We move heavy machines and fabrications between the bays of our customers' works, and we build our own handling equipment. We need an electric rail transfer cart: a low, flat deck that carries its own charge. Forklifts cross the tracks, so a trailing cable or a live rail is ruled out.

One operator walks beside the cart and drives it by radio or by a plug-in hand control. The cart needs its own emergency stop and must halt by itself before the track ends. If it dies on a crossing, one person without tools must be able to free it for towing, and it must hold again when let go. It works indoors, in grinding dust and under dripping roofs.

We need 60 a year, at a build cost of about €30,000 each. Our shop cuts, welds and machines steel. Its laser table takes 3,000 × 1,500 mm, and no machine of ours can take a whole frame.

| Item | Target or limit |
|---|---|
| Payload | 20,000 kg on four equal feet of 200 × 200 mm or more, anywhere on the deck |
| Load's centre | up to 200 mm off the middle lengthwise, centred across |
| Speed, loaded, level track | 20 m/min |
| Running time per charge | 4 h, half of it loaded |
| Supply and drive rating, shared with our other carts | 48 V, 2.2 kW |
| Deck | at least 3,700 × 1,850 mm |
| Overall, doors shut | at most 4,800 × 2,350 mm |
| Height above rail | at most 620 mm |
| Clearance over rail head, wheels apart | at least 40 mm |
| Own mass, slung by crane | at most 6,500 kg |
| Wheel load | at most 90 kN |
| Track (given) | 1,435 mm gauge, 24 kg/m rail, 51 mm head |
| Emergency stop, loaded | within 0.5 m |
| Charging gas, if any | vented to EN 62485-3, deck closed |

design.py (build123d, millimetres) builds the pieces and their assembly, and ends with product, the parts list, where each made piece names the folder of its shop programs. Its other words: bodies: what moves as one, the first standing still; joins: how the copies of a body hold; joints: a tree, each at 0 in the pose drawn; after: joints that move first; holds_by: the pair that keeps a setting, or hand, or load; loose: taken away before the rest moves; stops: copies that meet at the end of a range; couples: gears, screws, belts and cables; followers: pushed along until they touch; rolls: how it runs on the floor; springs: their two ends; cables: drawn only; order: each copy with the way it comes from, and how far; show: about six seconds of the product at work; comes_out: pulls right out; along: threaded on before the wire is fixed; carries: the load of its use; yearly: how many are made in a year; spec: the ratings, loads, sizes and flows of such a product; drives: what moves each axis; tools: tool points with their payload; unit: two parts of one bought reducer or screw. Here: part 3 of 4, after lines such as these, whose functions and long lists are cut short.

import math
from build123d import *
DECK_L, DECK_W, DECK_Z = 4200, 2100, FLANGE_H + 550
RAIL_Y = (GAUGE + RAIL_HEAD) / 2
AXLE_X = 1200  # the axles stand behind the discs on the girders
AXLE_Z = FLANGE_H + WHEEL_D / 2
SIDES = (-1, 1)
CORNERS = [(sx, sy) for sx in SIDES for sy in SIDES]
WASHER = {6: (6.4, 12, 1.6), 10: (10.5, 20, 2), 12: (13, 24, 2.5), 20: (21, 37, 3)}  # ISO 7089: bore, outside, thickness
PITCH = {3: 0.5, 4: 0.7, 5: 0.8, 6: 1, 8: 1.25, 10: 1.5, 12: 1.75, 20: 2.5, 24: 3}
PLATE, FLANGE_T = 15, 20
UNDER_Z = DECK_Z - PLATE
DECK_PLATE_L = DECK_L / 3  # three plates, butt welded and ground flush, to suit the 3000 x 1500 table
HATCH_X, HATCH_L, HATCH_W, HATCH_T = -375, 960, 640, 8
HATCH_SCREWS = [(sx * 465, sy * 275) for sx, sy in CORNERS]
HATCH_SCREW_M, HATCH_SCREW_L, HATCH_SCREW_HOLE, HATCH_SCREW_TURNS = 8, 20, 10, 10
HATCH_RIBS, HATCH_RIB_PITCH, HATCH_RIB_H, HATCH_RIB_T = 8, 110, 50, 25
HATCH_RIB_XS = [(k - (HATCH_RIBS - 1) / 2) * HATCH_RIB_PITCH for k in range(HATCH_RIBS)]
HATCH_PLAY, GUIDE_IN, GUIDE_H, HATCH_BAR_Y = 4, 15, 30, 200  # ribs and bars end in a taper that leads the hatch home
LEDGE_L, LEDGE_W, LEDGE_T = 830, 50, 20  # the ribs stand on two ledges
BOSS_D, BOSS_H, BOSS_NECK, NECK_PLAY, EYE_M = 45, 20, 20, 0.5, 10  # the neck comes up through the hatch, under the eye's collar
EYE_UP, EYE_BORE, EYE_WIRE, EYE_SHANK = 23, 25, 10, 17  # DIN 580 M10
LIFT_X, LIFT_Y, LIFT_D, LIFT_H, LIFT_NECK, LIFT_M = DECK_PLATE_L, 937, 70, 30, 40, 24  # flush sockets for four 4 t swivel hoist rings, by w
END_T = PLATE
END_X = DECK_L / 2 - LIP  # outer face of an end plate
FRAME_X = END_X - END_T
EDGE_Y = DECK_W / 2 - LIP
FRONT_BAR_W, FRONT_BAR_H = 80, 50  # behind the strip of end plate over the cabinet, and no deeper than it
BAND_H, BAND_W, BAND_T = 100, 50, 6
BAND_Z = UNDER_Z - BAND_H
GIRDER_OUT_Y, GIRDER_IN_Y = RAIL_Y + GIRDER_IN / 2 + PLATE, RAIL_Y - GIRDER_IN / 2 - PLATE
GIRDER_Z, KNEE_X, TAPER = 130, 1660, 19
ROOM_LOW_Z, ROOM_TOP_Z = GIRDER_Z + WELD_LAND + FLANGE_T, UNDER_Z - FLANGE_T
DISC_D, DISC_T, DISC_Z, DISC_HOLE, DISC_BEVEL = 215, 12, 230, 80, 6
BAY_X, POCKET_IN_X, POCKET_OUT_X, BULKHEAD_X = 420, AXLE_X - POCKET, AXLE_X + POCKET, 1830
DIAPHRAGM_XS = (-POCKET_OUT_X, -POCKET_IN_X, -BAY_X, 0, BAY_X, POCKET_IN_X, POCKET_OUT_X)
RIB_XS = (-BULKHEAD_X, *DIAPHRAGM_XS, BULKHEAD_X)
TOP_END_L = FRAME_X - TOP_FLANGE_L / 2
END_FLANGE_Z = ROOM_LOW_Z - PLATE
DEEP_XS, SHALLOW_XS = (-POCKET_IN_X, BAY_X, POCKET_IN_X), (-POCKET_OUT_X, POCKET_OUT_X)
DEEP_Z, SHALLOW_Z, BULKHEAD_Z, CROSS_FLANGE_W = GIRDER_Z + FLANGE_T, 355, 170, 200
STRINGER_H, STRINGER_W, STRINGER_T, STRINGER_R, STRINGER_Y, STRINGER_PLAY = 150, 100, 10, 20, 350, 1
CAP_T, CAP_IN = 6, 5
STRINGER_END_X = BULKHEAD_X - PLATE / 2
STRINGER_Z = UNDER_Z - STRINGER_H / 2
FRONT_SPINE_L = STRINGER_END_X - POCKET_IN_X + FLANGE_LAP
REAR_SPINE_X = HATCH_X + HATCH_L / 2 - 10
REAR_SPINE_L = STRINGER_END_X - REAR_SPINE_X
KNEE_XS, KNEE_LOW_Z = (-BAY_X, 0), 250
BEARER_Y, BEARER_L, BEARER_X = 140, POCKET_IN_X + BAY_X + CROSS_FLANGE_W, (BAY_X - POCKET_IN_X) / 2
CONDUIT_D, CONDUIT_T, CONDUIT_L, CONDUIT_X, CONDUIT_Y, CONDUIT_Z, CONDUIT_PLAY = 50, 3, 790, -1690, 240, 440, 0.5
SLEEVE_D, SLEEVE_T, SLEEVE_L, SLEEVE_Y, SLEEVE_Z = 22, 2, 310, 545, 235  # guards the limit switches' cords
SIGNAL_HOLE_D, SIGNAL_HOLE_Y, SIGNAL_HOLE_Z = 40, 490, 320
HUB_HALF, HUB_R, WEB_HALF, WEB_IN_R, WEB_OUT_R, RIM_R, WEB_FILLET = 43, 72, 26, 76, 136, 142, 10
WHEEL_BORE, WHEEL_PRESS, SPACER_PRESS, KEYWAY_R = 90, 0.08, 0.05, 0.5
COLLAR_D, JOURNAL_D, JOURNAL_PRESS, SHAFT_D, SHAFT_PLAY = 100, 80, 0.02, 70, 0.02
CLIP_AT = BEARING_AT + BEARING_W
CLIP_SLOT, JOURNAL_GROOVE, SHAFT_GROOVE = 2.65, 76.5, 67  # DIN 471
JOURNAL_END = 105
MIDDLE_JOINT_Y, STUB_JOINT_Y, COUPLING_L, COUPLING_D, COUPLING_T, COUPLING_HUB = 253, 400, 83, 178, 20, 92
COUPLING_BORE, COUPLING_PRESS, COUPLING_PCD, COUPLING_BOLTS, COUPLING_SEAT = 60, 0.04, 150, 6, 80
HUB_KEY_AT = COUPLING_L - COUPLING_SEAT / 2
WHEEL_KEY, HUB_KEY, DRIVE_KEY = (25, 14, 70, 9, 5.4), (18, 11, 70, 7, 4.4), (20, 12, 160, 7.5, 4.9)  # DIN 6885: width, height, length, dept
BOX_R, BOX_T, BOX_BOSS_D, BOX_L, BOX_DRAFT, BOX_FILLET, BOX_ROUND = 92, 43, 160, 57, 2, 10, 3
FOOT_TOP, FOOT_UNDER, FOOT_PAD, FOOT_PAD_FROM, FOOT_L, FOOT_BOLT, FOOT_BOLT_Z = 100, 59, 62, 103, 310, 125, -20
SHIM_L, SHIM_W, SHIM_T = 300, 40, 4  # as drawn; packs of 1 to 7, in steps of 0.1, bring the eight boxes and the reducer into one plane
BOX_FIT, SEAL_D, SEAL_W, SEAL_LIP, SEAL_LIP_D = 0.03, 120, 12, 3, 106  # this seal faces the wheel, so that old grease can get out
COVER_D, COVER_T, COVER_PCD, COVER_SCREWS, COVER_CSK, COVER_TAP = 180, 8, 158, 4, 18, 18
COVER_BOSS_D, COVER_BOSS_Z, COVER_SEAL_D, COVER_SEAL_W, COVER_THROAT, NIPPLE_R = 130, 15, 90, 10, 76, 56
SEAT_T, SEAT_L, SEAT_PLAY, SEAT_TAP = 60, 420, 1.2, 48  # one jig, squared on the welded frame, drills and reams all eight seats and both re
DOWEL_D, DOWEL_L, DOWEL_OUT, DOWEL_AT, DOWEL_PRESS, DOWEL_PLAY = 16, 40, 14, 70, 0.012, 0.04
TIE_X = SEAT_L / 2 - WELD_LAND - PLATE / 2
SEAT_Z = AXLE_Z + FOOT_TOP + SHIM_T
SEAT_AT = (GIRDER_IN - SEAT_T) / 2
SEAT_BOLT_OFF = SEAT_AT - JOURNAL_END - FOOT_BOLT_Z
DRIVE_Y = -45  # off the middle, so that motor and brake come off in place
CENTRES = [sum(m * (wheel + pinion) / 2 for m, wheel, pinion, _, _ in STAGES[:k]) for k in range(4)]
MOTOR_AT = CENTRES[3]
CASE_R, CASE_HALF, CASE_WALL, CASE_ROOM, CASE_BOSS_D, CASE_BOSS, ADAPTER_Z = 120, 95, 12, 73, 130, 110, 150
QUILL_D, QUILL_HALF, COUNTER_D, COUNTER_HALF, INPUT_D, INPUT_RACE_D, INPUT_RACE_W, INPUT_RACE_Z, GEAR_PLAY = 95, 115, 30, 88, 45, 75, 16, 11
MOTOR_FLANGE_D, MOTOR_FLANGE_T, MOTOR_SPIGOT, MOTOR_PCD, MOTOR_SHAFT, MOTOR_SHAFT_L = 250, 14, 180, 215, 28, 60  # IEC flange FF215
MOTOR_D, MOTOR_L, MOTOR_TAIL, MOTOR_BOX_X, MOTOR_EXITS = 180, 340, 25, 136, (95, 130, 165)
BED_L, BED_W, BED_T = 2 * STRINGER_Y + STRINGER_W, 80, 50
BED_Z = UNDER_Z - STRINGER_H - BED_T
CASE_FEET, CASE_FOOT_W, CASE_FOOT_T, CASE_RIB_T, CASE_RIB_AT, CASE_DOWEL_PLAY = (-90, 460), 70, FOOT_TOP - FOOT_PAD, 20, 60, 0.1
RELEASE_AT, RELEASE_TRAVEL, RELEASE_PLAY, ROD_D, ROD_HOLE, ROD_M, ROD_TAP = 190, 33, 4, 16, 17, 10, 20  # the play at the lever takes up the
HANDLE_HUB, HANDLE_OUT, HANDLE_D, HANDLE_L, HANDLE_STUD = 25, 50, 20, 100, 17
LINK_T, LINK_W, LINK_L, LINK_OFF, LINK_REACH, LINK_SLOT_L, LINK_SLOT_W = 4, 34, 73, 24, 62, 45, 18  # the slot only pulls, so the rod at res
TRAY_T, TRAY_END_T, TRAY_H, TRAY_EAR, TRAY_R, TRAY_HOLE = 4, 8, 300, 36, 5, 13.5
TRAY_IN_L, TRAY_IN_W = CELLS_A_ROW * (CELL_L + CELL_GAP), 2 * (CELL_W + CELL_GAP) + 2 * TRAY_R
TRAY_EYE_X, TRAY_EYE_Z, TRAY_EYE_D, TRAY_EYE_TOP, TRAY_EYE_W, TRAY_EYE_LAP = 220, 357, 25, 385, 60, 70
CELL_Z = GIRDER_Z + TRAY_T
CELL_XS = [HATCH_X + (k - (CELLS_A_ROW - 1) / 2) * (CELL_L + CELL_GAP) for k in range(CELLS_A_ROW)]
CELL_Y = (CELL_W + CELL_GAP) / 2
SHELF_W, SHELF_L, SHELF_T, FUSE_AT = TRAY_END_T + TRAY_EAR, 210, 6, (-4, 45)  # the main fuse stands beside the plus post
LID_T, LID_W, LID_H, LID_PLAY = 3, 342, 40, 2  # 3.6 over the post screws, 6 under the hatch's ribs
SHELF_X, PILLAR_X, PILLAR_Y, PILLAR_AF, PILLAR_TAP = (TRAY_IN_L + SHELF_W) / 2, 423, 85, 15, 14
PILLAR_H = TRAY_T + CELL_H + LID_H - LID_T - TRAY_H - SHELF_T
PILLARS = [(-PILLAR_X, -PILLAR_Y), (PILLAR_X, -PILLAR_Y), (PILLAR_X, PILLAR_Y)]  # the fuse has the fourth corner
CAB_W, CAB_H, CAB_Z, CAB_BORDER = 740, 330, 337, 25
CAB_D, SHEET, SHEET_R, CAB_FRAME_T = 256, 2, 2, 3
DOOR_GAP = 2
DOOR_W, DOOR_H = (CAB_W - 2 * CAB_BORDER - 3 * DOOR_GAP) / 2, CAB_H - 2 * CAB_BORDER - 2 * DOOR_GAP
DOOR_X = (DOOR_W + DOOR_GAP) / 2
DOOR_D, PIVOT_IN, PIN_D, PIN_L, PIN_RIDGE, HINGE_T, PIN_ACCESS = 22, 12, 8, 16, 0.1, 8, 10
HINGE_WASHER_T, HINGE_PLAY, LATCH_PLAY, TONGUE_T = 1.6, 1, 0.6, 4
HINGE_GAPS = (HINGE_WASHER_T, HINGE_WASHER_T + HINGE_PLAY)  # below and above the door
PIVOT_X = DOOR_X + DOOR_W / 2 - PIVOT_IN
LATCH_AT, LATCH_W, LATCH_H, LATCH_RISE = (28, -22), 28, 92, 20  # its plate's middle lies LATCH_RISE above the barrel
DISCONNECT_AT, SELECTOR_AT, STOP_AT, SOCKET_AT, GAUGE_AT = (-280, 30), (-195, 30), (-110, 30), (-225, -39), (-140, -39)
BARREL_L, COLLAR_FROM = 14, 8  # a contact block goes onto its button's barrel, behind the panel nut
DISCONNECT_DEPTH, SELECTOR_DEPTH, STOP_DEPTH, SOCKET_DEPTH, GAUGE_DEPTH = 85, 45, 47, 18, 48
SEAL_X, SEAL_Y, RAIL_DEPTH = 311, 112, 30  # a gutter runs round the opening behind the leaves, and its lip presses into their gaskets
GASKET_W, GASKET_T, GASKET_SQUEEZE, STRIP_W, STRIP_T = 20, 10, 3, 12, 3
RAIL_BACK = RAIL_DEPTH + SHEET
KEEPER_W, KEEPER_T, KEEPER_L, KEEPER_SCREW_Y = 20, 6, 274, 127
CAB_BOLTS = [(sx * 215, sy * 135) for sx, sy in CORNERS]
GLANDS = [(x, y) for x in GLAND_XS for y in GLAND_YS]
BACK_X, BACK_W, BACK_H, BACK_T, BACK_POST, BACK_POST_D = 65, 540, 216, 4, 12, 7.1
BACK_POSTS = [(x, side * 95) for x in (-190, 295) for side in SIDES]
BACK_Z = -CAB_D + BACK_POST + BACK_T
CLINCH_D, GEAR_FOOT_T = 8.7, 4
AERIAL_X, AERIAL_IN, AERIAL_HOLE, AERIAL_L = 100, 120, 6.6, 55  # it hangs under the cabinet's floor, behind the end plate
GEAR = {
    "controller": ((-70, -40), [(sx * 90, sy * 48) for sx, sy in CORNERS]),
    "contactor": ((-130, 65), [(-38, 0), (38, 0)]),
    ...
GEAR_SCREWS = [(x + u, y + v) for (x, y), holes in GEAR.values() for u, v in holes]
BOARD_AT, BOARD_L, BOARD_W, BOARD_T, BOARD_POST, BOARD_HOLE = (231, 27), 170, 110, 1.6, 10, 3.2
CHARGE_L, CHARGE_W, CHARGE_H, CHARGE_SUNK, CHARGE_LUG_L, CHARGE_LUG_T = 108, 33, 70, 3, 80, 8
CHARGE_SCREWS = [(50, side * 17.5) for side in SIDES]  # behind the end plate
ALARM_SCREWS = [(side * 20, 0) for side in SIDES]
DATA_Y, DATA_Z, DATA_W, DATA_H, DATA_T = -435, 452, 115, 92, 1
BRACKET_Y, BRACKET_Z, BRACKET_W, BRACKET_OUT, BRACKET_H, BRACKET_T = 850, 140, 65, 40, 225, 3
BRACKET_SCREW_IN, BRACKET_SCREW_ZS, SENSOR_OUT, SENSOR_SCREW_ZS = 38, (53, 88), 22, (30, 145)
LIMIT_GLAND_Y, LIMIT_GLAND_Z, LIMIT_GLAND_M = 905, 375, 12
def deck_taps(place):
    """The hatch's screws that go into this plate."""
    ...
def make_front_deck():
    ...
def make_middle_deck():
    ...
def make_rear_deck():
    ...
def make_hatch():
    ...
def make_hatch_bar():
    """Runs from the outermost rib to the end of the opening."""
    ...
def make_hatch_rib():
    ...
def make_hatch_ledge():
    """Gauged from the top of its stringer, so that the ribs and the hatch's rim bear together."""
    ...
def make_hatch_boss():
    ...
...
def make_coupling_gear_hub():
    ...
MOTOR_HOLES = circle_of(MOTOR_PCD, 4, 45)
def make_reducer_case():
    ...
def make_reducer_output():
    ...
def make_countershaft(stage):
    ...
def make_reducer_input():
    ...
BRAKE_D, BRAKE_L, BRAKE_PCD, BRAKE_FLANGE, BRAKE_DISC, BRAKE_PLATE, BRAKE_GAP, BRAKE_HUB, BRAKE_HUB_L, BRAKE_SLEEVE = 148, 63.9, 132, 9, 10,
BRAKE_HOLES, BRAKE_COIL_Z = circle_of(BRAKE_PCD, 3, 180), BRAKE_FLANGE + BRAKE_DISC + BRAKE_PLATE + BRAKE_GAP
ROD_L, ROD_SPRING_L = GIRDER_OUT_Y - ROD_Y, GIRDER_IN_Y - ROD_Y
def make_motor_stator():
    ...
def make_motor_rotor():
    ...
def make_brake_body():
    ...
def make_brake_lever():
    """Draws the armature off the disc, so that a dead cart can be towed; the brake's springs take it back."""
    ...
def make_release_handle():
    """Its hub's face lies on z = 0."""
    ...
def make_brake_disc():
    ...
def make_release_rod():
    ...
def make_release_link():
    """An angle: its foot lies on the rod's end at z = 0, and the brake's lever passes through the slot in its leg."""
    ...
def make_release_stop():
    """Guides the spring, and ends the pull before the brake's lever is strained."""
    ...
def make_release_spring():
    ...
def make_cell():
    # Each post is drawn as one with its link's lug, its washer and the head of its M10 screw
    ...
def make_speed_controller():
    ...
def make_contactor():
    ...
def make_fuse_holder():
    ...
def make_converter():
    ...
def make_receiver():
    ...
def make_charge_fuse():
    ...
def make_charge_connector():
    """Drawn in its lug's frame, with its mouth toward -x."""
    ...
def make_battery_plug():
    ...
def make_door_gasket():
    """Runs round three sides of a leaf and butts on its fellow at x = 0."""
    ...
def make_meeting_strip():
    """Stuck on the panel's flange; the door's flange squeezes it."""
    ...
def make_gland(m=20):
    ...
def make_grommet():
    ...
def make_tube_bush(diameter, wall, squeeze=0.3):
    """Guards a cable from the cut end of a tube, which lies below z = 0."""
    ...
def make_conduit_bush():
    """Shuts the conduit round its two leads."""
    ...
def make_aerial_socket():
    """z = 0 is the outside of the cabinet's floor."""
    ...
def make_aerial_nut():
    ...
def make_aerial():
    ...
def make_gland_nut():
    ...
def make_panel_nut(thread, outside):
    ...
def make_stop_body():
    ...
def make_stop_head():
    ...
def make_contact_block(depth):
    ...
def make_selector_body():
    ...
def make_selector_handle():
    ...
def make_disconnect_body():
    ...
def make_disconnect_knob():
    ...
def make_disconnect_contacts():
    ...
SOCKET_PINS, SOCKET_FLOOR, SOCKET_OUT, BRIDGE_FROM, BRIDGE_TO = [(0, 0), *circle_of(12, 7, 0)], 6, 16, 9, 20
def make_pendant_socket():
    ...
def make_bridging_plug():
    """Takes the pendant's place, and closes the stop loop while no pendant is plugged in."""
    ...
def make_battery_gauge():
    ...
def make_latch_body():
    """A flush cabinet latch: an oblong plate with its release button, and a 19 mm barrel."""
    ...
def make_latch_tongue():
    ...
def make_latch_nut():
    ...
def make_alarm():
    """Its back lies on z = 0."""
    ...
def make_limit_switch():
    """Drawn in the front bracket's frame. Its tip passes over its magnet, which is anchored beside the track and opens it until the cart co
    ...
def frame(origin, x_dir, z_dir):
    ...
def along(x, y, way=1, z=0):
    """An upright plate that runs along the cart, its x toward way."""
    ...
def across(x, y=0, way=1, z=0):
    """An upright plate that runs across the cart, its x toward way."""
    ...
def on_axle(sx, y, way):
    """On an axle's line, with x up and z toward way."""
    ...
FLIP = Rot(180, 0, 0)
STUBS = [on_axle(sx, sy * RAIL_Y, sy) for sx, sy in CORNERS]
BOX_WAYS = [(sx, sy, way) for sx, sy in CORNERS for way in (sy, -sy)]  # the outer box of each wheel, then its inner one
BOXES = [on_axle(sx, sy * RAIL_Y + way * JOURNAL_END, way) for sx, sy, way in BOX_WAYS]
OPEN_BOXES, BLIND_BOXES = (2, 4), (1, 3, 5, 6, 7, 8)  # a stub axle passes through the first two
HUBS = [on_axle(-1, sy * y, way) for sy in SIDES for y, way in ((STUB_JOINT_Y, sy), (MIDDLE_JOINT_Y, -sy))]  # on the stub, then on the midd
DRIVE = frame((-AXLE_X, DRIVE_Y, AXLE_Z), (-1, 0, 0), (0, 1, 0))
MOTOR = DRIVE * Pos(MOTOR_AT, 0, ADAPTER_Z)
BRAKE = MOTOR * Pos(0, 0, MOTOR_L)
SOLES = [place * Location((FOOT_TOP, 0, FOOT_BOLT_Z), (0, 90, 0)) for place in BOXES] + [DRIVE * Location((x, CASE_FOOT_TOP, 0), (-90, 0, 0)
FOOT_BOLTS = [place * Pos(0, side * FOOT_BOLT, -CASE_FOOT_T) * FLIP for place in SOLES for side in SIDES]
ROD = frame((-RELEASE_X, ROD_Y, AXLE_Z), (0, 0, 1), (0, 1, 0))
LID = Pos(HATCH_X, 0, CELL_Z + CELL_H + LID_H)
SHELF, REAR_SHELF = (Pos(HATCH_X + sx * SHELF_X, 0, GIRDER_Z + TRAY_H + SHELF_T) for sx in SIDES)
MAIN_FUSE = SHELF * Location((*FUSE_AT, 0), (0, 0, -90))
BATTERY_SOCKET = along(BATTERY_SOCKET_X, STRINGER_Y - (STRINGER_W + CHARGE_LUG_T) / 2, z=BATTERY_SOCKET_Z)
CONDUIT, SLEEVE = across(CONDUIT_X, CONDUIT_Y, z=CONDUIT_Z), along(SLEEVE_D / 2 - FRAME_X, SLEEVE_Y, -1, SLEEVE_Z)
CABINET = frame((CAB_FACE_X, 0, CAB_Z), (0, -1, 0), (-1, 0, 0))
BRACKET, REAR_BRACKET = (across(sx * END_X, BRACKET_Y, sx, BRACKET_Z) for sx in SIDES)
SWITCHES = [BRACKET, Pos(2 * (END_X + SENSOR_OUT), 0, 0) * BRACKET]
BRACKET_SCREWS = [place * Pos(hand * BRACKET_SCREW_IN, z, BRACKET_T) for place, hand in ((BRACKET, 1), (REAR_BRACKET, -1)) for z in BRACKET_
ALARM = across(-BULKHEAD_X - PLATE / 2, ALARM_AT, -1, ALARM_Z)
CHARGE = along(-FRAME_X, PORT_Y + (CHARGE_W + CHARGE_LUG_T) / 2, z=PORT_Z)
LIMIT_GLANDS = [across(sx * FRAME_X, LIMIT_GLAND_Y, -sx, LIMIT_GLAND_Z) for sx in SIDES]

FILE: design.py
HINGES = [(sx, side, gap) for sx in (1, -1) for side, gap in zip(SIDES, HINGE_GAPS)]  # the door's two, then the panel's
PIVOTS = [CABINET * frame((sx * PIVOT_X, side * DOOR_H / 2, -PIVOT_IN), (1, 0, 0), (0, side, 0)) for sx, side, _ in HINGES]
AERIAL = CABINET * frame((AERIAL_X, -CAB_H / 2, -AERIAL_IN), (1, 0, 0), (0, -1, 0))
CELL_PLACES = [(x, row * CELL_Y, 1 if k % 2 else -1) for row in SIDES for k, x in enumerate(CELL_XS)]  # with the side of its plus post


def cab(at, z=0):
    return CABINET * Pos(*at, z)


def gear(name):
    return cab(GEAR[name][0], BACK_Z)


if __name__ == "__main__":
    outer_web, inner_web, disc, seat, rib, band = make_outer_web(), make_inner_web(), make_axle_disc(), make_bearing_seat(), make_rib(), make_edge_band()
    wall, end_wall, end_flange, top_end, cross_flange, knee = make_diaphragm(), make_end_diaphragm(), make_end_flange(), make_top_flange_end(), make_cross_flange(), make_knee()
    wheel, stub, spacer, box_stop, box, blind, opened = make_wheel(), make_stub_axle(), make_spacer(), make_box_stop(), make_bearing_box(), make_blind_cover(), make_open_cover()
    inner_ring, outer_ring, box_seal, cover_seal = make_bearing_inner(), make_bearing_outer(), make_shaft_seal(COLLAR_D, SEAL_D, SEAL_W), make_shaft_seal(SHAFT_D, COVER_SEAL_D, COVER_SEAL_W)
    journal_clip, shaft_clip = make_circlip(JOURNAL_GROOVE, 2.5, 7.4, 8.6, 9.3, 3), make_circlip(SHAFT_GROOVE, 2.5, 6.6, 8.1, 7.7, 3)
    wheel_key, hub_key, cover_screw, nipple = make_key(WHEEL_KEY), make_key(HUB_KEY), make_cover_screw(), make_grease_nipple()
    box_bolt, coupling_bolt, coupling_nut, case_bolt = make_hex_bolt(20, 80), make_hex_bolt(12, 60), make_lock_nut(12), make_hex_bolt(12, 35)
    tie, shim, washer = make_seat_tie(), make_shim(), {m: make_ring(*sizes) for m, sizes in WASHER.items()}
    cell, gland, gland_nut, gear_screw, post = make_cell(), make_gland(), make_gland_nut(), make_cap_screw(4, 8), make_board_post()
    assembly = Compound(children=[
        Pos(0, 0, DECK_Z - PLATE / 2) * make_middle_deck(),  # Middle deck-1
        Pos(-DECK_PLATE_L, 0, DECK_Z - PLATE / 2) * make_front_deck(),  # Front deck-1
        Pos(DECK_PLATE_L, 0, DECK_Z - PLATE / 2) * make_rear_deck(),  # Rear deck-1
        *[Pos(sx * LIFT_X, sy * LIFT_Y, UNDER_Z) * make_lifting_boss() for sx, sy in CORNERS],  # Lifting boss
        *[along(0, sy * (GIRDER_OUT_Y - PLATE / 2), sx) * outer_web for sx, sy in CORNERS if (sx, sy) != (-1, 1)],  # Outer web
        along(0, GIRDER_OUT_Y - PLATE / 2, -1) * make_release_web(),  # Release web-1
        *[along(0, sy * (GIRDER_IN_Y + PLATE / 2), sx) * inner_web for sx, sy in CORNERS],  # Inner web
        *[along(sx * AXLE_X, sy * (GIRDER_OUT_Y + DISC_T / 2), -sy, AXLE_Z) * disc for sx, sy in CORNERS],  # Axle disc
        *[Pos(0, sy * RAIL_Y, UNDER_Z - FLANGE_T / 2) * make_top_flange() for sy in SIDES],  # Top flange
        *[frame((sx * (FRAME_X - TOP_END_L / 2), sy * RAIL_Y, UNDER_Z - FLANGE_T / 2), (sx, 0, 0), (0, 0, 1)) * top_end for sx, sy in CORNERS],  # Top flange end
        *[Pos(0, sy * RAIL_Y, ROOM_LOW_Z - FLANGE_T / 2) * make_bottom_flange() for sy in SIDES],  # Bottom flange
        *[frame((sx * KNEE_X, sy * RAIL_Y, END_FLANGE_Z), (sx, 0, 0), (0, 0, 1)) * end_flange for sx, sy in CORNERS],  # End flange
        *[across(x, sy * RAIL_Y) * wall for sy in SIDES for x in DIAPHRAGM_XS],  # Diaphragm
        *[across(sx * BULKHEAD_X, sy * RAIL_Y) * end_wall for sx, sy in CORNERS],  # End diaphragm
        *[along(sx * AXLE_X, sy * RAIL_Y + way * SEAT_AT, way, SEAT_Z) * seat for sx, sy, way in BOX_WAYS],  # Bearing seat
        *[across(sx * AXLE_X + side * TIE_X, sy * RAIL_Y) * tie for sx, sy in CORNERS for side in SIDES],  # Seat tie
        *[along(sx * AXLE_X + side * (FOOT_L + SEAT_PLAY) / 2, sy * RAIL_Y + way * (SEAT_AT - SEAT_BOLT_OFF), side, SEAT_Z) * box_stop for sx, sy, way in BOX_WAYS for side in SIDES],  # Box stop
        *[across(x, way=sy) * rib for sy in SIDES for x in RIB_XS],  # Rib
        *[along(0, sy * EDGE_Y, sy, BAND_Z + BAND_H / 2) * band for sy in SIDES],  # Edge band
        across(-END_X + END_T / 2) * make_front_end_plate(),  # Front end plate-1
        across(END_X - END_T / 2) * make_rear_end_plate(),  # Rear end plate-1
        Pos(FRONT_BAR_W / 2 - FRAME_X, 0, UNDER_Z - FRONT_BAR_H / 2) * make_front_bar(),  # Front bar-1

        across(DEEP_XS[0]) * make_deep_cross_web(),  # Deep cross web-1
        *[across(x) * make_vented_deep_web() for x in DEEP_XS[1:]],  # Vented deep web
        across(SHALLOW_XS[0]) * make_shallow_cross_web(),  # Shallow cross web-1
        across(SHALLOW_XS[1]) * make_vented_shallow_web(),  # Vented shallow web-1
        *[Pos(x, 0, z - FLANGE_T / 2) * cross_flange for xs, z in ((DEEP_XS, DEEP_Z), (SHALLOW_XS, SHALLOW_Z)) for x in xs],  # Cross flange
        across(-BULKHEAD_X) * make_front_bulkhead(),  # Front bulkhead-1
        across(BULKHEAD_X) * make_rear_bulkhead(),  # Rear bulkhead-1
        *[Pos(0, sy * STRINGER_Y, STRINGER_Z) * make_stringer() for sy in SIDES],  # Stringer
        Pos(FRONT_SPINE_L / 2 - STRINGER_END_X, 0, STRINGER_Z) * make_front_spine(),  # Front spine-1
        *[across(x, z=STRINGER_Z) * make_spine_cap() for x in (FRONT_SPINE_L - STRINGER_END_X + CAP_T / 2, REAR_SPINE_X - CAP_T / 2)],  # Spine cap
        Pos(STRINGER_END_X - REAR_SPINE_L / 2, 0, STRINGER_Z) * make_rear_spine(),  # Rear spine-1
        *[Pos(HATCH_X, sy * (STRINGER_Y - (STRINGER_W + LEDGE_W) / 2), DECK_Z - HATCH_RIB_H - LEDGE_T / 2) * make_hatch_ledge() for sy in SIDES],  # Hatch ledge
        *[across(x, way=sy) * knee for sy in SIDES for x in KNEE_XS],  # Knee
        *[Pos(BEARER_X, sy * BEARER_Y, GIRDER_Z) * FLIP * make_battery_bearer() for sy in SIDES],  # Battery bearer
        CONDUIT * make_conduit(),  # Conduit-1
        *[CONDUIT * end * make_conduit_bush() for end in (FLIP, Pos(0, 0, CONDUIT_L))],  # Conduit bush
        SLEEVE * make_cable_sleeve(),  # Cable sleeve-1
        *[SLEEVE * end * make_tube_bush(SLEEVE_D, SLEEVE_T) for end in (FLIP, Pos(0, 0, SLEEVE_L))],  # Sleeve bush
        *[place * make_charge_lug() for place in (CHARGE, BATTERY_SOCKET)],  # Charge lug
        *[Pos(-AXLE_X - x, 0, BED_Z + BED_T / 2) * make_reducer_bed() for x in CASE_FEET],  # Reducer bed
        Pos(HATCH_X, 0, DECK_Z + HATCH_T / 2) * make_hatch(),  # Hatch-1
        *[along(HATCH_X, sy * HATCH_BAR_Y, sx, DECK_Z) * make_hatch_bar() for sx, sy in CORNERS],  # Hatch bar
        *[across(HATCH_X + x, z=DECK_Z) * make_hatch_rib() for x in HATCH_RIB_XS],  # Hatch rib
        Pos(HATCH_X, 0, DECK_Z) * make_hatch_boss(),  # Hatch boss-1
        Pos(HATCH_X, 0, DECK_Z + HATCH_T) * make_eye_bolt(),  # Eye bolt-1
        *[Pos(HATCH_X + x, y, DECK_Z + HATCH_T) * make_button_screw(HATCH_SCREW_M, HATCH_SCREW_L) for x, y in HATCH_SCREWS],  # Hatch screw
        *[place * wheel for place in STUBS],  # Wheel
        *[place * stub for place in STUBS[:2]],  # Stub axle
        *[place * make_idle_axle() for place in STUBS[2:]],  # Idle axle
        *[place * Pos(WHEEL_BORE / 2 - WHEEL_KEY[3], 0, 0) * wheel_key for place in STUBS],  # Wheel key
        *[place * Pos(0, 0, HUB_HALF) * spacer for place in STUBS],  # Spacer
        on_axle(-1, 0, 1) * make_drive_shaft(),  # Drive shaft-1
        *[place * make_coupling_gear_hub() for place in HUBS],  # Coupling gear hub
        *[place * make_coupling_sleeve() for place in HUBS],  # Coupling sleeve
        *[place * FLIP * make_coupling_spacer() for place in HUBS[::2]],  # Coupling spacer
        *[place * Pos(COUPLING_BORE / 2 - HUB_KEY[3], 0, HUB_KEY_AT) * hub_key for place in HUBS],  # Hub key
        *[place * Pos(x, y, -COUPLING_T) * FLIP * coupling_bolt for place in HUBS for x, y in COUPLING_HOLES],  # Coupling bolt
        *[place * Pos(x, y, COUPLING_T) * coupling_nut for place in HUBS for x, y in COUPLING_HOLES],  # Coupling nut
        *[place * box for place in BOXES],  # Bearing box
        *[place * Pos(0, 0, BOX_SHOULDER) * inner_ring for place in BOXES],  # Bearing inner ring
        *[place * Pos(0, 0, BOX_SHOULDER) * outer_ring for place in BOXES],  # Bearing outer ring
        *[place * Pos(0, 0, CLIP_AT - JOURNAL_END) * journal_clip for place in BOXES],  # Journal circlip
        *[place * Pos(0, 0, SEAL_LIP + SEAL_W - BOX_L) * FLIP * box_seal for place in BOXES],  # Box seal
        *[BOXES[b - 1] * blind for b in BLIND_BOXES],  # Blind cover
        *[BOXES[b - 1] * opened for b in OPEN_BOXES],  # Open cover
        *[BOXES[b - 1] * Pos(0, 0, COVER_BOSS_Z) * FLIP * cover_seal for b in OPEN_BOXES],  # Cover seal
        *[place * Pos(x, y, COVER_T - 0.04) * cover_screw for place in BOXES for x, y in COVER_HOLES],  # Cover screw
        *[place * Pos(*((-NIPPLE_R, 0, COVER_BOSS_Z) if b in OPEN_BOXES else (0, 0, COVER_T))) * Rot(0, 0, 30) * nipple for b, place in enumerate(BOXES, 1)],  # Grease nipple
        *[place * Pos(0, DOWEL_AT, SHIM_T - DOWEL_OUT) * make_dowel() for place in SOLES],  # Dowel
        *[place * Pos(0, 0, SHIM_T / 2) * shim for place in SOLES],  # Shim
        *[place * washer[20] for place in FOOT_BOLTS[:2 * len(BOXES)]],  # Box washer
        *[place * Pos(0, 0, WASHER[20][2]) * box_bolt for place in FOOT_BOLTS[:2 * len(BOXES)]],  # Box bolt
        *[place * washer[20] for place in FOOT_BOLTS[2 * len(BOXES):]],  # Reducer washer
        *[place * Pos(0, 0, WASHER[20][2]) * box_bolt for place in FOOT_BOLTS[2 * len(BOXES):]],  # Reducer bolt
        on_axle(-1, DRIVE_Y, 1) * Pos(SHAFT_D / 2 - DRIVE_KEY[3], 0, 0) * make_key(DRIVE_KEY),  # Drive key-1
        *[on_axle(-1, DRIVE_Y + side * QUILL_HALF, side) * shaft_clip for side in SIDES],  # Shaft circlip
        DRIVE * make_reducer_case(),  # Reducer case-1
        DRIVE * make_reducer_output(),  # Reducer output wheel-1
        DRIVE * Pos(CENTRES[1], 0, 0) * make_countershaft(1),  # Reducer slow countershaft-1
        DRIVE * Pos(CENTRES[2], 0, 0) * make_countershaft(2),  # Reducer fast countershaft-1
        DRIVE * Pos(MOTOR_AT, 0, 0) * make_reducer_input(),  # Reducer input pinion-1
        MOTOR * make_motor_stator(),  # Motor stator-1
        MOTOR * make_motor_rotor(),  # Motor rotor-1
        *[MOTOR * Pos(x, y, MOTOR_FLANGE_T) * washer[12] for x, y in MOTOR_HOLES],  # Motor washer
        *[MOTOR * Pos(x, y, MOTOR_FLANGE_T + WASHER[12][2]) * case_bolt for x, y in MOTOR_HOLES],  # Motor bolt
        BRAKE * make_brake_body(),  # Brake body-1
        BRAKE * make_brake_disc(),  # Brake disc-1
        BRAKE * make_brake_lever(),  # Brake lever-1
        *[BRAKE * Pos(x, y, BRAKE_L) * make_cap_screw(6, 75) for x, y in BRAKE_HOLES],  # Brake screw
        ROD * make_release_rod(),  # Release rod-1
        ROD * FLIP * Rot(0, 0, 90) * make_release_link(),  # Release link-1
        ROD * FLIP * Pos(0, 0, LINK_T) * make_hex_bolt(ROD_M, 20),  # Release bolt-1
        ROD * make_release_stop(),  # Release stop-1
        ROD * make_release_spring(),  # Release spring-1
        ROD * Pos(0, 0, ROD_L) * make_release_handle(),  # Release handle-1
        Pos(HATCH_X, 0, GIRDER_Z) * make_battery_tray(),  # Battery tray-1
        *[across(HATCH_X + sx * (TRAY_IN_L + TRAY_END_T) / 2, z=GIRDER_Z) * make_tray_end() for sx in SIDES],  # Tray end
        *[along(HATCH_X + sx * TRAY_EYE_X, sy * (TRAY_IN_W / 2 + TRAY_T + TRAY_END_T / 2), z=GIRDER_Z) * make_tray_eye() for sx, sy in CORNERS],  # Tray eye
        SHELF * Pos(0, 0, -SHELF_T / 2) * make_fuse_shelf(),  # Fuse shelf-1
        REAR_SHELF * Pos(0, 0, -SHELF_T / 2) * make_cover_shelf(),  # Cover shelf-1
        MAIN_FUSE * make_fuse_holder(),  # Main fuse-1
        *[SHELF * Pos(*at, GEAR_FOOT_T) * gear_screw for at in FUSE_SCREWS],  # Fuse screw
        *[Pos(HATCH_X + x, y, CELL_Z) * washer[10] for x, y in TRAY_HOLES],  # Tray washer
        *[Pos(HATCH_X + x, y, CELL_Z + WASHER[10][2]) * make_hex_bolt(10, 25) for x, y in TRAY_HOLES],  # Tray bolt
        *[Pos(HATCH_X + x, y, GIRDER_Z - BAND_T) * FLIP * make_weld_nut() for x, y in TRAY_HOLES],  # Tray nut
        *[Location((x, y, CELL_Z), (0, 0, 90 - 90 * plus)) * cell for x, y, plus in CELL_PLACES],  # Cell
        LID * FLIP * make_post_cover(),  # Post cover-1
        *[LID * Pos(*at, -LID_T - PILLAR_H) * make_cover_pillar() for at in PILLARS],  # Cover pillar
        *[LID * Pos(*at) * washer[6] for at in PILLARS],  # Pillar washer
        *[LID * Pos(*at, WASHER[6][2]) * make_button_screw(6, 16) for at in PILLARS],  # Pillar screw
        BATTERY_SOCKET * make_charge_connector(),  # Battery socket-1
        BATTERY_SOCKET * make_battery_plug(),  # Battery plug-1
        cab((0, 0), -CAB_D) * make_cabinet_shell(),  # Cabinet shell-1
        *[CABINET * frame((side * (CAB_W - SHEET) / 2, 0, -CAB_D), (0, 1, 0), (1, 0, 0)) * make_cabinet_side() for side in SIDES],  # Cabinet side
        cab((0, 0), -CAB_FRAME_T / 2) * make_cabinet_frame(),  # Cabinet frame-1
        *[cab((0, side * SEAL_Y), -RAIL_BACK) * Rot(0, 0, 90 * side) * make_panel_rail() for side in SIDES],  # Panel rail
        *[cab((side * SEAL_X, 0), -RAIL_BACK) * Rot(0, 0, 90 - 90 * side) * make_side_rail() for side in SIDES],  # Side rail
        cab((0, 0), -RAIL_BACK - KEEPER_T / 2) * make_latch_keeper(),  # Latch keeper-1
        *[cab(at, -RAIL_DEPTH) * make_cap_screw(5, 8) for at in KEEPER_SCREWS],  # Keeper screw
        *[CABINET * frame((sx * PIVOT_X, side * (DOOR_H / 2 + gap + HINGE_T / 2), -PIVOT_IN), (sx, 0, 0), (0, sx, 0)) * make_hinge_lug() for sx, side, gap in HINGES],  # Hinge lug
        *[place * Pos(0, 0, gap + HINGE_T - PIN_L) * make_hinge_pin() for place, (_, _, gap) in zip(PIVOTS, HINGES)],  # Hinge pin
        *[place * make_ring(8.4, 16, HINGE_WASHER_T) for place in PIVOTS],  # Hinge washer
        cab((DOOR_X, 0)) * FLIP * make_door(),  # Door-1
        cab(LATCH_AT) * make_latch_body(),  # Latch body-1
        cab(LATCH_AT) * make_latch_nut(),  # Latch nut-1
        cab(LATCH_AT) * make_latch_tongue(),  # Latch tongue-1
        cab((-DOOR_X, 0)) * FLIP * make_control_panel(),  # Control panel-1
        *[cab((0, 0), -SHEET - GASKET_T / 2) * Rot(0, 0, turn) * make_door_gasket() for turn in (0, 180)],  # Door gasket
        CABINET * frame(((STRIP_T - DOOR_GAP) / 2, 0, -SHEET_CORNER - STRIP_W / 2), (0, 0, 1), (1, 0, 0)) * make_meeting_strip(),  # Meeting strip-1
        cab(DISCONNECT_AT) * make_disconnect_body(),  # Disconnect body-1
        cab(DISCONNECT_AT) * make_disconnect_knob(),  # Disconnect knob-1
        cab(DISCONNECT_AT) * make_panel_nut(22, 29),  # Disconnect nut-1
        cab(DISCONNECT_AT) * make_disconnect_contacts(),  # Disconnect contacts-1
        cab(SELECTOR_AT) * make_selector_body(),  # Selector body-1
        cab(SELECTOR_AT) * make_selector_handle(),  # Selector handle-1
        cab(SELECTOR_AT) * make_panel_nut(22, 29),  # Selector nut-1
        cab(SELECTOR_AT) * make_contact_block(SELECTOR_DEPTH),  # Selector contacts-1
        cab(STOP_AT) * make_stop_body(),  # Stop button body-1
        cab(STOP_AT) * make_stop_head(),  # Stop button head-1
        cab(STOP_AT) * make_panel_nut(22, 29),  # Stop button nut-1
        cab(STOP_AT) * make_contact_block(STOP_DEPTH),  # Stop button contacts-1
        cab(SOCKET_AT) * make_pendant_socket(),  # Pendant socket-1
        cab(SOCKET_AT) * make_panel_nut(24, 31),  # Pendant socket nut-1
        cab(SOCKET_AT) * make_bridging_plug(),  # Bridging plug-1
        cab(GAUGE_AT) * make_battery_gauge(),  # Battery gauge-1
        cab(GAUGE_AT) * make_panel_nut(52, 60),  # Battery gauge nut-1
        *[cab(at, SHEET - CAB_D) * make_clinch_nut() for at in CAB_BOLTS],  # Cabinet nut
        *[cab(at, -CAB_D - PLATE) * FLIP * make_cap_screw(6, 25) for at in CAB_BOLTS],  # Cabinet screw
        *[cab(at, -CAB_D) * make_ring(5, BACK_POST_D, BACK_POST) for at in BACK_POSTS],  # Backplate standoff
        cab((0, 0), BACK_Z - BACK_T / 2) * make_backplate(),  # Backplate-1
        *[cab(at, BACK_Z) * make_cap_screw(5, 12) for at in BACK_POSTS],  # Backplate screw
        gear("controller") * make_speed_controller(),  # Speed controller-1
        gear("contactor") * make_contactor(),  # Main contactor-1
        gear("fuse") * make_fuse_holder(),  # Control fuse-1
        gear("converter") * make_converter(),  # Converter-1
        gear("receiver") * make_receiver(),  # Radio receiver-1
        AERIAL * make_aerial_socket(),  # Aerial socket-1
        AERIAL * make_aerial_nut(),  # Aerial nut-1
        AERIAL * make_aerial(),  # Aerial-1
        gear("charge fuse") * make_charge_fuse(),  # Charging fuse-1
        *[cab(at, BACK_Z + GEAR_FOOT_T) * gear_screw for at in GEAR_SCREWS],  # Switchgear screw
        *[cab(at, BACK_Z) * post for at in BOARD_POSTS],  # Board post
        cab(BOARD_AT, BACK_Z + BOARD_POST) * make_relay_board(),  # Relay board-1
        *[cab(at, BACK_Z + BOARD_POST + BOARD_T) * make_cap_screw(3, 6) for at in BOARD_POSTS],  # Board screw
        *[cab(at, -CAB_D) * FLIP * gland for at in GLANDS],  # Cable gland
        *[place * make_gland(LIMIT_GLAND_M) for place in LIMIT_GLANDS],  # Cord gland
        *[cab(at, -CAB_D) * FLIP * gland_nut for at in GLANDS],  # Gland nut
        across(-BULKHEAD_X, SIGNAL_HOLE_Y, z=SIGNAL_HOLE_Z) * make_grommet(),  # Grommet-1
        ALARM * make_alarm(),  # Alarm-1
        *[ALARM * Pos(*at, -PLATE) * FLIP * make_cap_screw(6, 30) for at in ALARM_SCREWS],  # Alarm screw
        CHARGE * make_charge_connector(),  # Charging connector-1
        *[place * Pos(*at, CHARGE_LUG_T / 2 + CHARGE_W) * make_cap_screw(6, 40) for place in (CHARGE, BATTERY_SOCKET) for at in CHARGE_SCREWS],  # Connector screw
        across(-END_X - DATA_T / 2, DATA_Y, z=DATA_Z) * make_data_plate(),  # Data plate-1
        BRACKET * make_switch_bracket(),  # Switch bracket-1
        REAR_BRACKET * make_rear_switch_bracket(),  # Rear switch bracket-1
        *[place * washer[6] for place in BRACKET_SCREWS],  # Bracket washer
        *[place * Pos(0, 0, WASHER[6][2]) * make_cap_screw(6, 16) for place in BRACKET_SCREWS],  # Bracket screw
        *[place * make_limit_switch() for place in SWITCHES],  # Limit switch
        *[place * Location((BRACKET_T, z, SENSOR_OUT), (0, 90, 0)) * make_cap_screw(4, 10) for place in SWITCHES for z in SENSOR_SCREW_ZS],  # Limit switch screw
    ])


# ======== The product

def some(name, *numbers):
    return [f"{name}-{k}" for k in numbers]


def every(name, count):
    return some(name, *range(1, count + 1))


def point(place, at=(0, 0, 0)):
    return [round(v, 2) for v in (place * Pos(*at)).position]


def thread(male, d, start, end, pitch=None):
    return {"male": male, "d": d, "pitch": pitch or PITCH[d], "from": list(start), "to": list(end)}


def made(name, finish, material="mild steel S235", **more):
    return {name: {"folder": name.lower().replace(" ", "_"), "material": material, "finish": finish, **more}}


def unit(bought, *parts, **more):
    """The parts of one bought unit: name, material, finish, grams, and its threads if it has any."""
    return {name: {"bought": bought, "material": material, "finish": finish, "grams": grams, **more, **({"threads": threads} if threads else {})} for name, material, finish, grams, *threads in parts}


def barrel(d, depth, pitch=1.5):
    return thread(True, d, (0, 0, 0), (0, 0, -depth), pitch)


def panel_nut(d, height=5, pitch=1.5):
    return thread(False, d, (0, 0, -SHEET), (0, 0, -SHEET - height), pitch)


BUTTON_BARREL, BUTTON_COLLAR = barrel(22, BARREL_L), thread(False, 22, (0, 0, -COLLAR_FROM), (0, 0, -BARREL_L), 1.5)
SMA_D, SMA_PITCH = 6.35, 0.7
YELLOW, PALE, DARK = "#f0c010 paint", "#d4dae6 paint", "#26282b paint"
FRAME_PIECES = ("Rear deck", "Lifting boss", "Outer web", "Release web", "Inner web", "Axle disc", "Top flange", "Top flange end", "Bottom flange", "End flange", "Diaphragm",
                "End diaphragm", "Rib", "Edge band", "Deep cross web", "Shallow cross web", "Vented deep web", "Vented shallow web", "Cross flange", "Front bulkhead", "Rear bulkhead", "Stringer",
                "Front spine", "Rear spine", "Hatch ledge", "Knee", "Battery bearer", "Conduit", "Cable sleeve", "Seat tie", "Box stop", "Spine cap", "Hatch", "Hatch bar", "Front bar")
END_THREADS = [thread(False, d, (y, z, -END_T / 2), (y, z, END_T / 2), pitch) for y, z, d, pitch in END_TAPS]
DECK_THREADS = {place: [thread(False, HATCH_SCREW_M, (*at, -PLATE / 2), (*at, PLATE / 2)) for at in deck_taps(place)] for place in (-1, 0)}
REDUCER = "foot-mounted helical gear reducer, feet up, three stages, 82:1, 2500 N m, hollow shaft 70, flange FF215"

PIECES = {
    **{key: value for name in FRAME_PIECES for key, value in made(name, YELLOW).items()},
    **made("Front deck", YELLOW, threads=DECK_THREADS[-1]),
    **made("Middle deck", YELLOW, threads=DECK_THREADS[0]),
    **made("Hatch rib", YELLOW, "structural steel S355"),
    **made("Reducer bed", YELLOW, threads=[thread(False, 20, (*at, -BED_T / 2), (*at, BED_T / 2)) for at in BED_BOLTS]),
    **made("Front end plate", YELLOW, threads=END_THREADS),
    **made("Rear end plate", YELLOW, threads=END_THREADS),
    **made("Bearing seat", YELLOW, threads=[thread(False, 20, (side * FOOT_BOLT, 0, SEAT_BOLT_OFF), (side * FOOT_BOLT, SEAT_TAP, SEAT_BOLT_OFF)) for side in SIDES]),
    **made("Charge lug", YELLOW),
    **made("Hatch boss", YELLOW),
    **made("Wheel", DARK, "alloy steel 42CrMo4"),
    **made("Stub axle", "blackened steel", "steel C45"),
    **made("Drive shaft", "blackened steel", "steel C45"),
    **made("Idle axle", "blackened steel", "steel C45"),
    **made("Spacer", "blackened steel", "steel C45"),
    **made("Bearing box", DARK, "ductile iron"),
    **made("Blind cover", DARK),
    **made("Open cover", DARK),
    **made("Release rod", "zinc steel"),
    **made("Release link", "zinc steel"),
    **made("Release stop", "zinc steel"),
    **made("Release spring", "stainless steel", "stainless steel 304"),
    **made("Battery tray", DARK),
    **made("Tray end", DARK),
    **made("Tray eye", DARK),
    **made("Fuse shelf", DARK),
    **made("Cover shelf", DARK),
    **made("Post cover", "grey plastic", "PP"),
    **made("Shim", "zinc steel", "galvanised steel DX51D"),
    **{key: value for name in ("Cabinet shell", "Cabinet side", "Cabinet frame", "Panel rail", "Side rail", "Door", "Control panel") for key, value in made(name, PALE, "steel DC01").items()},
    **made("Hinge lug", PALE),
    **made("Latch keeper", "zinc steel"),
    **made("Backplate", "zinc steel", "galvanised steel DX51D"),
    **made("Relay board", "green", "FR4"),
    **made("Data plate", "#2f6fb0 paint", "aluminium 5052-H32"),
    **made("Switch bracket", "#1f448f paint"),
    **made("Rear switch bracket", "#1f448f paint"),

    **{name: {"bought": size} for name, size in {
        "Coupling bolt": "ISO4017 M12x60", "Coupling nut": "ISO7040 M12", "Cover screw": "ISO10642 M8x20", "Box washer": "ISO7089 M20", "Box bolt": "ISO4017 M20x80", "Motor bolt": "ISO4017 M12x35",
        "Motor washer": "ISO7089 M12", "Reducer bolt": "ISO4017 M20x80", "Reducer washer": "ISO7089 M20", "Brake screw": "ISO4762 M6x75", "Tray bolt": "ISO4017 M10x25",
        "Pillar screw": "ISO7380 M6x16", "Pillar washer": "ISO7089 M6", "Bracket washer": "ISO7089 M6", "Release bolt": "ISO4017 M10x20",
        "Tray washer": "ISO7089 M10", "Hinge washer": "NYLON M8", "Keeper screw": "ISO4762 M5x8", "Alarm screw": "ISO4762 M6x30", "Cabinet nut": "CLINCH M6",
        "Cabinet screw": "ISO4762 M6x25", "Backplate standoff": "STANDOFF M5x12", "Backplate screw": "ISO4762 M5x12", "Switchgear screw": "ISO4762 M4x8", "Fuse screw": "ISO4762 M4x8",
        "Board screw": "ISO4762 M3x6", "Bracket screw": "ISO4762 M6x16", "Limit switch screw": "ISO4762 M4x10", "Connector screw": "ISO4762 M6x40"}.items()},
    "Hatch screw": {"bought": "ISO7380 M8x20", "finish": "zinc steel"},
    **unit("hardened dowel pin 16 m6 x 40, steel, ISO 8734", ("Dowel", "hardened steel 100Cr6", "bright steel", 63)),
    **unit("insulating pillar M6 x 75, male and female, 15 across flats, with brass inserts",
           ("Cover pillar", "PBT-GF30", "black plastic", 28, barrel(6, SHELF_T, 1), thread(False, 6, (0, 0, PILLAR_H), (0, 0, PILLAR_H - PILLAR_TAP)))),
    **unit("T-handle 100 wide with an M10 x 17 steel stud", ("Release handle", "PA6-GF30", "red plastic", 95, barrel(ROD_M, HANDLE_STUD))),
    **unit("half-length taper grooved pin 8 x 16, ISO 8745", ("Hinge pin", "free-cutting steel", "zinc steel", 6)),
    **unit("hexagon weld nut M10, DIN 929, plain", ("Tray nut", "mild steel S235", YELLOW, 11, thread(False, 10, (0, 0, 0), (0, 0, 8)))),
    **unit("eye bolt DIN580 M10, 230 kg, steel C15E, zinc-plated", ("Eye bolt", "forged steel C15E", "zinc steel", 93, barrel(EYE_M, EYE_SHANK))),
    **unit("round-ended key 25 x 14 x 70 to DIN 6885 A, C45", ("Wheel key", "steel C45", "bright steel", 177)),
    **unit("round-ended key 18 x 11 x 70 to DIN 6885 A, C45", ("Hub key", "steel C45", "bright steel", 102)),
    **unit("round-ended key 20 x 12 x 160 to DIN 6885 A, C45", ("Drive key", "steel C45", "bright steel", 293)),
    **unit("spherical roller bearing 22216, 80 x 140 x 33, C 243 kN, C0 270 kN", ("Bearing inner ring", "bearing steel 100Cr6", "bright steel", 1250), ("Bearing outer ring", "bearing steel 100Cr6", "bright steel", 850)),
    **unit("shaft circlip DIN 471 80 x 2.5, groove 76.5 x 2.65", ("Journal circlip", "spring steel", "blackened spring steel", 28), flexible=True),
    **unit("shaft circlip DIN 471 70 x 2.5, groove 67 x 2.65", ("Shaft circlip", "spring steel", "blackened spring steel", 22), flexible=True),
    **unit("rotary shaft seal 100 x 120 x 12, type A, nbr", ("Box seal", "rubber", "black rubber", 91)),
    **unit("rotary shaft seal 70 x 90 x 10, type A, nbr", ("Cover seal", "rubber", "black rubber", 55)),
    **unit("conical grease nipple M6 x 1 to DIN 71412", ("Grease nipple", "zinc steel", "zinc steel", 3, barrel(6, 5.5, 1))),
    **unit("double-engagement gear coupling size 2 with a 147 mm spigoted spacer, bores 60 with keyways, 3500 N m, 0.75 degrees a mesh", ("Coupling spacer", "steel C45", "blackened steel", 8400),
           ("Coupling gear hub", "steel C45", "blackened steel", 2600), ("Coupling sleeve", "steel C45", "blackened steel", 3500)),
    **unit(REDUCER,
           ("Reducer case", "cast iron", "#2b5a9b paint", 91000, *[thread(False, 12, (MOTOR_AT + x, y, ADAPTER_Z), (MOTOR_AT + x, y, ADAPTER_Z - 26)) for x, y in MOTOR_HOLES]),
           ("Reducer output wheel", "case-hardening steel 16MnCr5", "bright steel", 17000), ("Reducer slow countershaft", "case-hardening steel 16MnCr5", "bright steel", 6800),
           ("Reducer fast countershaft", "case-hardening steel 16MnCr5", "bright steel", 4500), ("Reducer input pinion", "case-hardening steel 16MnCr5", "bright steel", 850)),
    **unit("DC traction motor 48 V 2.2 kW, 1500 rpm, 14 N m, 55 A, flange FF215, rear shaft, thermal cut-out",
           ("Motor stator", "mild steel S235", "#2b5a9b paint", 40000, *[thread(False, 6, (x, y, MOTOR_L), (x, y, MOTOR_L - 16)) for x, y in BRAKE_HOLES]), ("Motor rotor", "steel and copper", "copper", 20000)),
    **unit("spring-applied motor brake of the 32 N m size, with fewer springs for 20 N m, coil 24 V 40 W, bore 25, with self-returning hand release", ("Brake body", "mild steel S235", "zinc steel", 4900),
           ("Brake disc", "steel hub, aluminium disc with linings", "black linings", 415), ("Brake lever", "mild steel S235", "zinc steel", 320)),
    **unit("lead-acid traction cell 2 V 180 Ah, tubular plates, flip-top filler, M10 post screws, 198 x 65 x 374", ("Cell", "PP case", "#3a3d42 plastic", 13000)),
    **unit("self-adhesive EPDM sponge strip 20 x 10, cut and joined", ("Door gasket", "foam", "black foam", 25)),
    **unit("self-adhesive EPDM sponge strip 12 x 3, cut to length", ("Meeting strip", "foam", "black foam", 1)),
    **unit("rubber grommet for a 40 mm hole in 15 mm plate, bore 34", ("Grommet", "rubber", "black rubber", 12)),
    **unit("push-in rubber sealing bush for tube 50 x 3, two 9 mm holes", ("Conduit bush", "rubber", "black rubber", 20)),
    **unit("push-in rubber end bush for tube 22 x 2", ("Sleeve bush", "rubber", "black rubber", 2)),
    **unit("hexagon standoff M3 x 10, male and female, brass", ("Board post", "brass", "brass", 2, barrel(3, 6, 0.5), thread(False, 3, (0, 0, BOARD_POST), (0, 0, BOARD_POST - 7)))),
    **unit("flush cabinet cam lock 28 x 92, barrel 19 x 38, cam 30", ("Latch body", "zinc die-cast", "chrome", 85, barrel(19, 20, 1)), ("Latch nut", "zinc steel", "zinc steel", 3, panel_nut(19, 3, 1)),
           ("Latch tongue", "zinc steel", "zinc steel", 55)),
    **unit("battery disconnect switch 80 V 250 A, push to open, 58 mm knob", ("Disconnect body", "pa6", "black plastic", 30, BUTTON_BARREL), ("Disconnect knob", "pa6", "red plastic", 35),
           ("Disconnect nut", "pa6", "grey plastic", 4, panel_nut(22)), ("Disconnect contacts", "pa6", "black plastic", 420, BUTTON_COLLAR)),
    **unit("selector switch for a 22 mm hole, 3 positions, maintained, 24 V 3 A, 2 NO", ("Selector body", "zinc die-cast", "chrome", 25, BUTTON_BARREL), ("Selector handle", "pa6", "black plastic", 7),
           ("Selector nut", "pa6", "grey plastic", 3, panel_nut(22)), ("Selector contacts", "pa6", "grey plastic", 28, BUTTON_COLLAR)),
    **unit("latching emergency stop button for a 22 mm hole, head 40, 24 V 3 A, 2 NC", ("Stop button body", "pa6", "black plastic", 14, BUTTON_BARREL), ("Stop button head", "pa6", "red plastic", 14),
           ("Stop button nut", "pa6", "grey plastic", 4, panel_nut(22)), ("Stop button contacts", "pa6", "grey plastic", 28, BUTTON_COLLAR)),
    **unit("circular panel socket 24 mm, 8 pins, keyed, 250 V 5 A, with a bridging plug that links pins 1 and 2",
           ("Pendant socket", "zinc alloy", "nickel", 40, barrel(24, SOCKET_DEPTH, 1), thread(True, 24, (0, 0, SOCKET_FLOOR), (0, 0, SOCKET_OUT), 1)),
           ("Pendant socket nut", "brass", "nickel", 6, panel_nut(24, 5, 1)), ("Bridging plug", "zinc alloy", "nickel", 20, thread(False, 24, (0, 0, BRIDGE_FROM), (0, 0, SOCKET_OUT), 1))),
    **unit("battery gauge 48 V, 52 mm", ("Battery gauge", "ABS", "black plastic", 80, barrel(52, 30, 2)), ("Battery gauge nut", "ABS", "black plastic", 6, panel_nut(52, 5, 2))),
    **unit("four-quadrant DC motor controller 48 V, 80 A steady, limit set to 110 A, 0 to 10 V speed input, 3 s ramps, key input with precharge, "
           "contactor and brake drivers, starts only from neutral, low-charge cut-off",
           ("Speed controller", "aluminium", "black plastic", 1500)),
    **unit("DC contactor 48 V 150 A, coil 24 V 12 W, auxiliary contact 1 NC", ("Main contactor", "pa6", "black plastic", 640)),
    **unit("sealed fuse 80 V 100 A in its holder", ("Main fuse", "pa6", "black plastic", 130)),
    **unit("sealed fuse 80 V 10 A in its holder", ("Control fuse", "pa6", "black plastic", 120)),
    **unit("DC converter 48 V to 24 V 10 A 240 W, common minus", ("Converter", "aluminium", "aluminium", 300)),
    **unit("radio remote receiver 24 V 3 W, with monitored stop relay, potential-free start, forward and reverse relays and 0 to 10 V speed output", ("Radio receiver", "ABS", "#e08a1e plastic", 350)),
    **unit("stub aerial 433 MHz with its SMA bulkhead socket", ("Aerial socket", "brass", "brass", 4, thread(True, SMA_D, (0, 0, -SHEET), (0, 0, 7), SMA_PITCH)),
           ("Aerial nut", "brass", "brass", 0.4, thread(False, SMA_D, (0, 0, 0), (0, 0, 2), SMA_PITCH)), ("Aerial", "TPU", "black plastic", 8, thread(False, SMA_D, (0, 0, 2), (0, 0, 8), SMA_PITCH))),
    **unit("two-pole fuse holder 80 V with 32 A fuses", ("Charging fuse", "pa6", "grey plastic", 110)),
    **unit("keyed battery charging connector 80 V 160 A with pilot contacts, 108 x 70 x 33", ("Charging connector", "PC", "black plastic", 260)),
    **unit("keyed two-pole battery connector 80 V 160 A, socket and latching plug", ("Battery socket", "PC", "black plastic", 260), ("Battery plug", "PC", "black plastic", 220)),
    **unit("cable gland M20 x 1.5, cable 4 to 10 mm, nylon, IP68", ("Cable gland", "pa6", "black plastic", 13, barrel(20, 8))),
    **unit("cable gland M12 x 1.5, cable 3 to 6 mm, nylon, IP68", ("Cord gland", "pa6", "black plastic", 5, barrel(LIMIT_GLAND_M, 8))),
    **unit("gland locknut M20 x 1.5, nylon", ("Gland nut", "pa6", "black plastic", 2, panel_nut(20, 6))),
    **unit("travel alarm sounder 24 V 5 W, 105 dB", ("Alarm", "ABS", "black plastic", 300, *[thread(False, 6, (*at, 0), (*at, 18)) for at in ALARM_SCREWS])),
    **unit("bistable magnetic travel limit switch 24 V 2 A, 1 NC, end-on range 60 mm, with its floor magnet 60 mm high",
           ("Limit switch", "aluminium", "#1f448f paint", 250, *[thread(False, 4, (0, z, SENSOR_OUT), (-12, z, SENSOR_OUT)) for z in SENSOR_SCREW_ZS])),
}


def pairs(how, one, others):
    return [[one, other, how] for other in others]


def corners_of(side):
    """The numbers of the two corners on a girder (1 near, 2 far)."""
    return side, side + 2


def boxes_of(corner):
    return 2 * corner - 1, 2 * corner


def block(name, which, count):
    """The copies of the which-th set of count."""
    return some(name, *range((which - 1) * count + 1, which * count + 1))


def deck_over(x):
    return "Middle deck-1" if abs(x) < DECK_PLATE_L / 2 else "Front deck-1" if x < 0 else "Rear deck-1"


WEBS = {"Outer": ["Outer web-1", "Release web-1", "Outer web-2", "Outer web-3"], "Inner": every("Inner web", 4)}  # by corner


def web_at(kind, side, x):
    return WEBS[kind][corners_of(side)[x > 0] - 1]


CROSS_WEBS = list(zip(["Deep cross web-1", *every("Vented deep web", 2), "Shallow cross web-1", "Vented shallow web-1"], DEEP_XS + SHALLOW_XS))
BULKHEADS = [("Front bulkhead-1", -BULKHEAD_X), ("Rear bulkhead-1", BULKHEAD_X)]
END_PLATES = ("Front end plate-1", "Rear end plate-1")

# Welds are MAG fillets, but for the bevelled butt welds between deck plates, web halves and top flanges, the cabinet's TIG seams, and the weld nuts.
# Each girder is welded inside from below, before its bottom flange shuts it.
JOINS = pairs("weld", "Middle deck-1", ["Front deck-1", "Rear deck-1"])
for side in (1, 2):
    front, rear = corners_of(side)
    JOINS += [[web_at(kind, side, -1), web_at(kind, side, 1), "weld"] for kind in WEBS]
    walls = dict(zip(DIAPHRAGM_XS, block("Diaphragm", side, len(DIAPHRAGM_XS))))
    for k, sx in zip((front, rear), SIDES):
        deck, seats = deck_over(sx * AXLE_X), some("Bearing seat", *boxes_of(k))
        both = [f"Top flange-{side}", f"Top flange end-{k}", f"Bottom flange-{side}", f"End flange-{k}", f"End diaphragm-{k}", END_PLATES[sx > 0], deck, "Middle deck-1"]
        JOINS += pairs("weld", web_at("Outer", side, sx), [*both, f"Axle disc-{k}", seats[0]]) + pairs("weld", web_at("Inner", side, sx), [*both, seats[1]])
        JOINS += pairs("weld", f"Top flange-{side}", [f"Top flange end-{k}", *seats]) + pairs("weld", deck, [f"Lifting boss-{k}"])
        JOINS += [[tie, other, "weld"] for tie in block("Seat tie", k, 2) for other in (f"Top flange-{side}", *seats)]
        JOINS += [[f"Bottom flange-{side}", walls[sx * POCKET_IN_X], "weld"], [f"End flange-{k}", walls[sx * POCKET_OUT_X], "weld"], [f"End diaphragm-{k}", f"Top flange end-{k}", "weld"]]
        JOINS += [join for seat, b in zip(seats, boxes_of(k)) for join in pairs("weld", seat, block("Box stop", b, 2))]
    JOINS += [[copy, other, "weld"] for x, copy in walls.items() for other in (web_at("Outer", side, x), web_at("Inner", side, x), f"Top flange-{side}")]
    JOINS += [[copy, other, "weld"] for copy, x in zip(block("Rib", side, 9), RIB_XS) for other in (web_at("Outer", side, x), f"Edge band-{side}", deck_over(x))]
    JOINS += pairs("weld", f"Edge band-{side}", [*END_PLATES, "Front deck-1", "Middle deck-1", "Rear deck-1"])
    JOINS += [[copy, web_at("Inner", side, x), "weld"] for copy, x in CROSS_WEBS + BULKHEADS]
    JOINS += pairs("weld", f"Stringer-{side}", [copy for copy, _ in CROSS_WEBS + BULKHEADS] + [f"Hatch ledge-{side}", "Front deck-1", "Middle deck-1", "Rear deck-1"] + block("Knee", side, 2))
    JOINS += pairs("weld", web_at("Inner", side, -1), block("Knee", side, 2)) + pairs("weld", f"Battery bearer-{side}", some("Cross flange", 1, 2) + some("Tray nut", *corners_of(side)))
JOINS += [[copy, deck_over(x), "weld"] for copy, x in CROSS_WEBS + BULKHEADS + list(zip(END_PLATES, (-END_X, END_X)))]
JOINS += [[copy, f"Cross flange-{k}", "weld"] for k, (copy, _) in enumerate(CROSS_WEBS, 1)]
JOINS += pairs("weld", "Middle deck-1", every("Knee", 4) + ["Rear spine-1"])
JOINS += pairs("weld", "Front spine-1", ["Front deck-1", "Front bulkhead-1", "Shallow cross web-1", "Deep cross web-1", "Spine cap-1"])
JOINS += pairs("weld", "Rear spine-1", ["Rear deck-1", "Rear bulkhead-1", "Vented shallow web-1", *every("Vented deep web", 2), "Spine cap-2"])
JOINS += pairs("weld", "Conduit-1", ["Shallow cross web-1", "Deep cross web-1"])
JOINS += pairs("weld", "Front bar-1", ["Front end plate-1", "Front deck-1", *some("Inner web", 1, 2)])
JOINS += [join for bed in every("Reducer bed", 2) for join in pairs("weld", bed, [*every("Stringer", 2), "Front spine-1"])]
JOINS += [[f"Dowel-{k}", host, "press"] for k, host in enumerate(every("Bearing seat", len(BOXES)) + every("Reducer bed", 2), 1)]
JOINS += pairs("weld", "Front end plate-1", ["Cable sleeve-1", "Charge lug-1"]) + [["Charge lug-2", "Stringer-2", "weld"], ["Data plate-1", "Front end plate-1", "glue"]]
JOINS += pairs("weld", "Hatch-1", [*every("Hatch bar", 4), *every("Hatch rib", HATCH_RIBS), "Hatch boss-1"]) + pairs("weld", "Battery tray-1", every("Tray end", 2) + every("Tray eye", 4))
JOINS += pairs("weld", "Hatch rib-1", some("Hatch bar", 1, 2)) + pairs("weld", f"Hatch rib-{HATCH_RIBS}", some("Hatch bar", 3, 4))
JOINS += [["Fuse shelf-1", "Tray end-1", "weld"], ["Cover shelf-1", "Tray end-2", "weld"]] + pairs("press", "Conduit-1", every("Conduit bush", 2)) + pairs("press", "Cable sleeve-1", every("Sleeve bush", 2))
JOINS += pairs("weld", "Cabinet shell-1", [*every("Cabinet side", 2), "Cabinet frame-1", *every("Panel rail", 2)]) + pairs("weld", "Cabinet frame-1", every("Cabinet side", 2) + every("Hinge lug", 4))
for side in (1, 2):
    JOINS += pairs("weld", f"Cabinet side-{side}", [f"Side rail-{side}", *every("Panel rail", 2), *block("Hinge lug", 3 - side, 2)]) + pairs("weld", f"Side rail-{side}", every("Panel rail", 2))
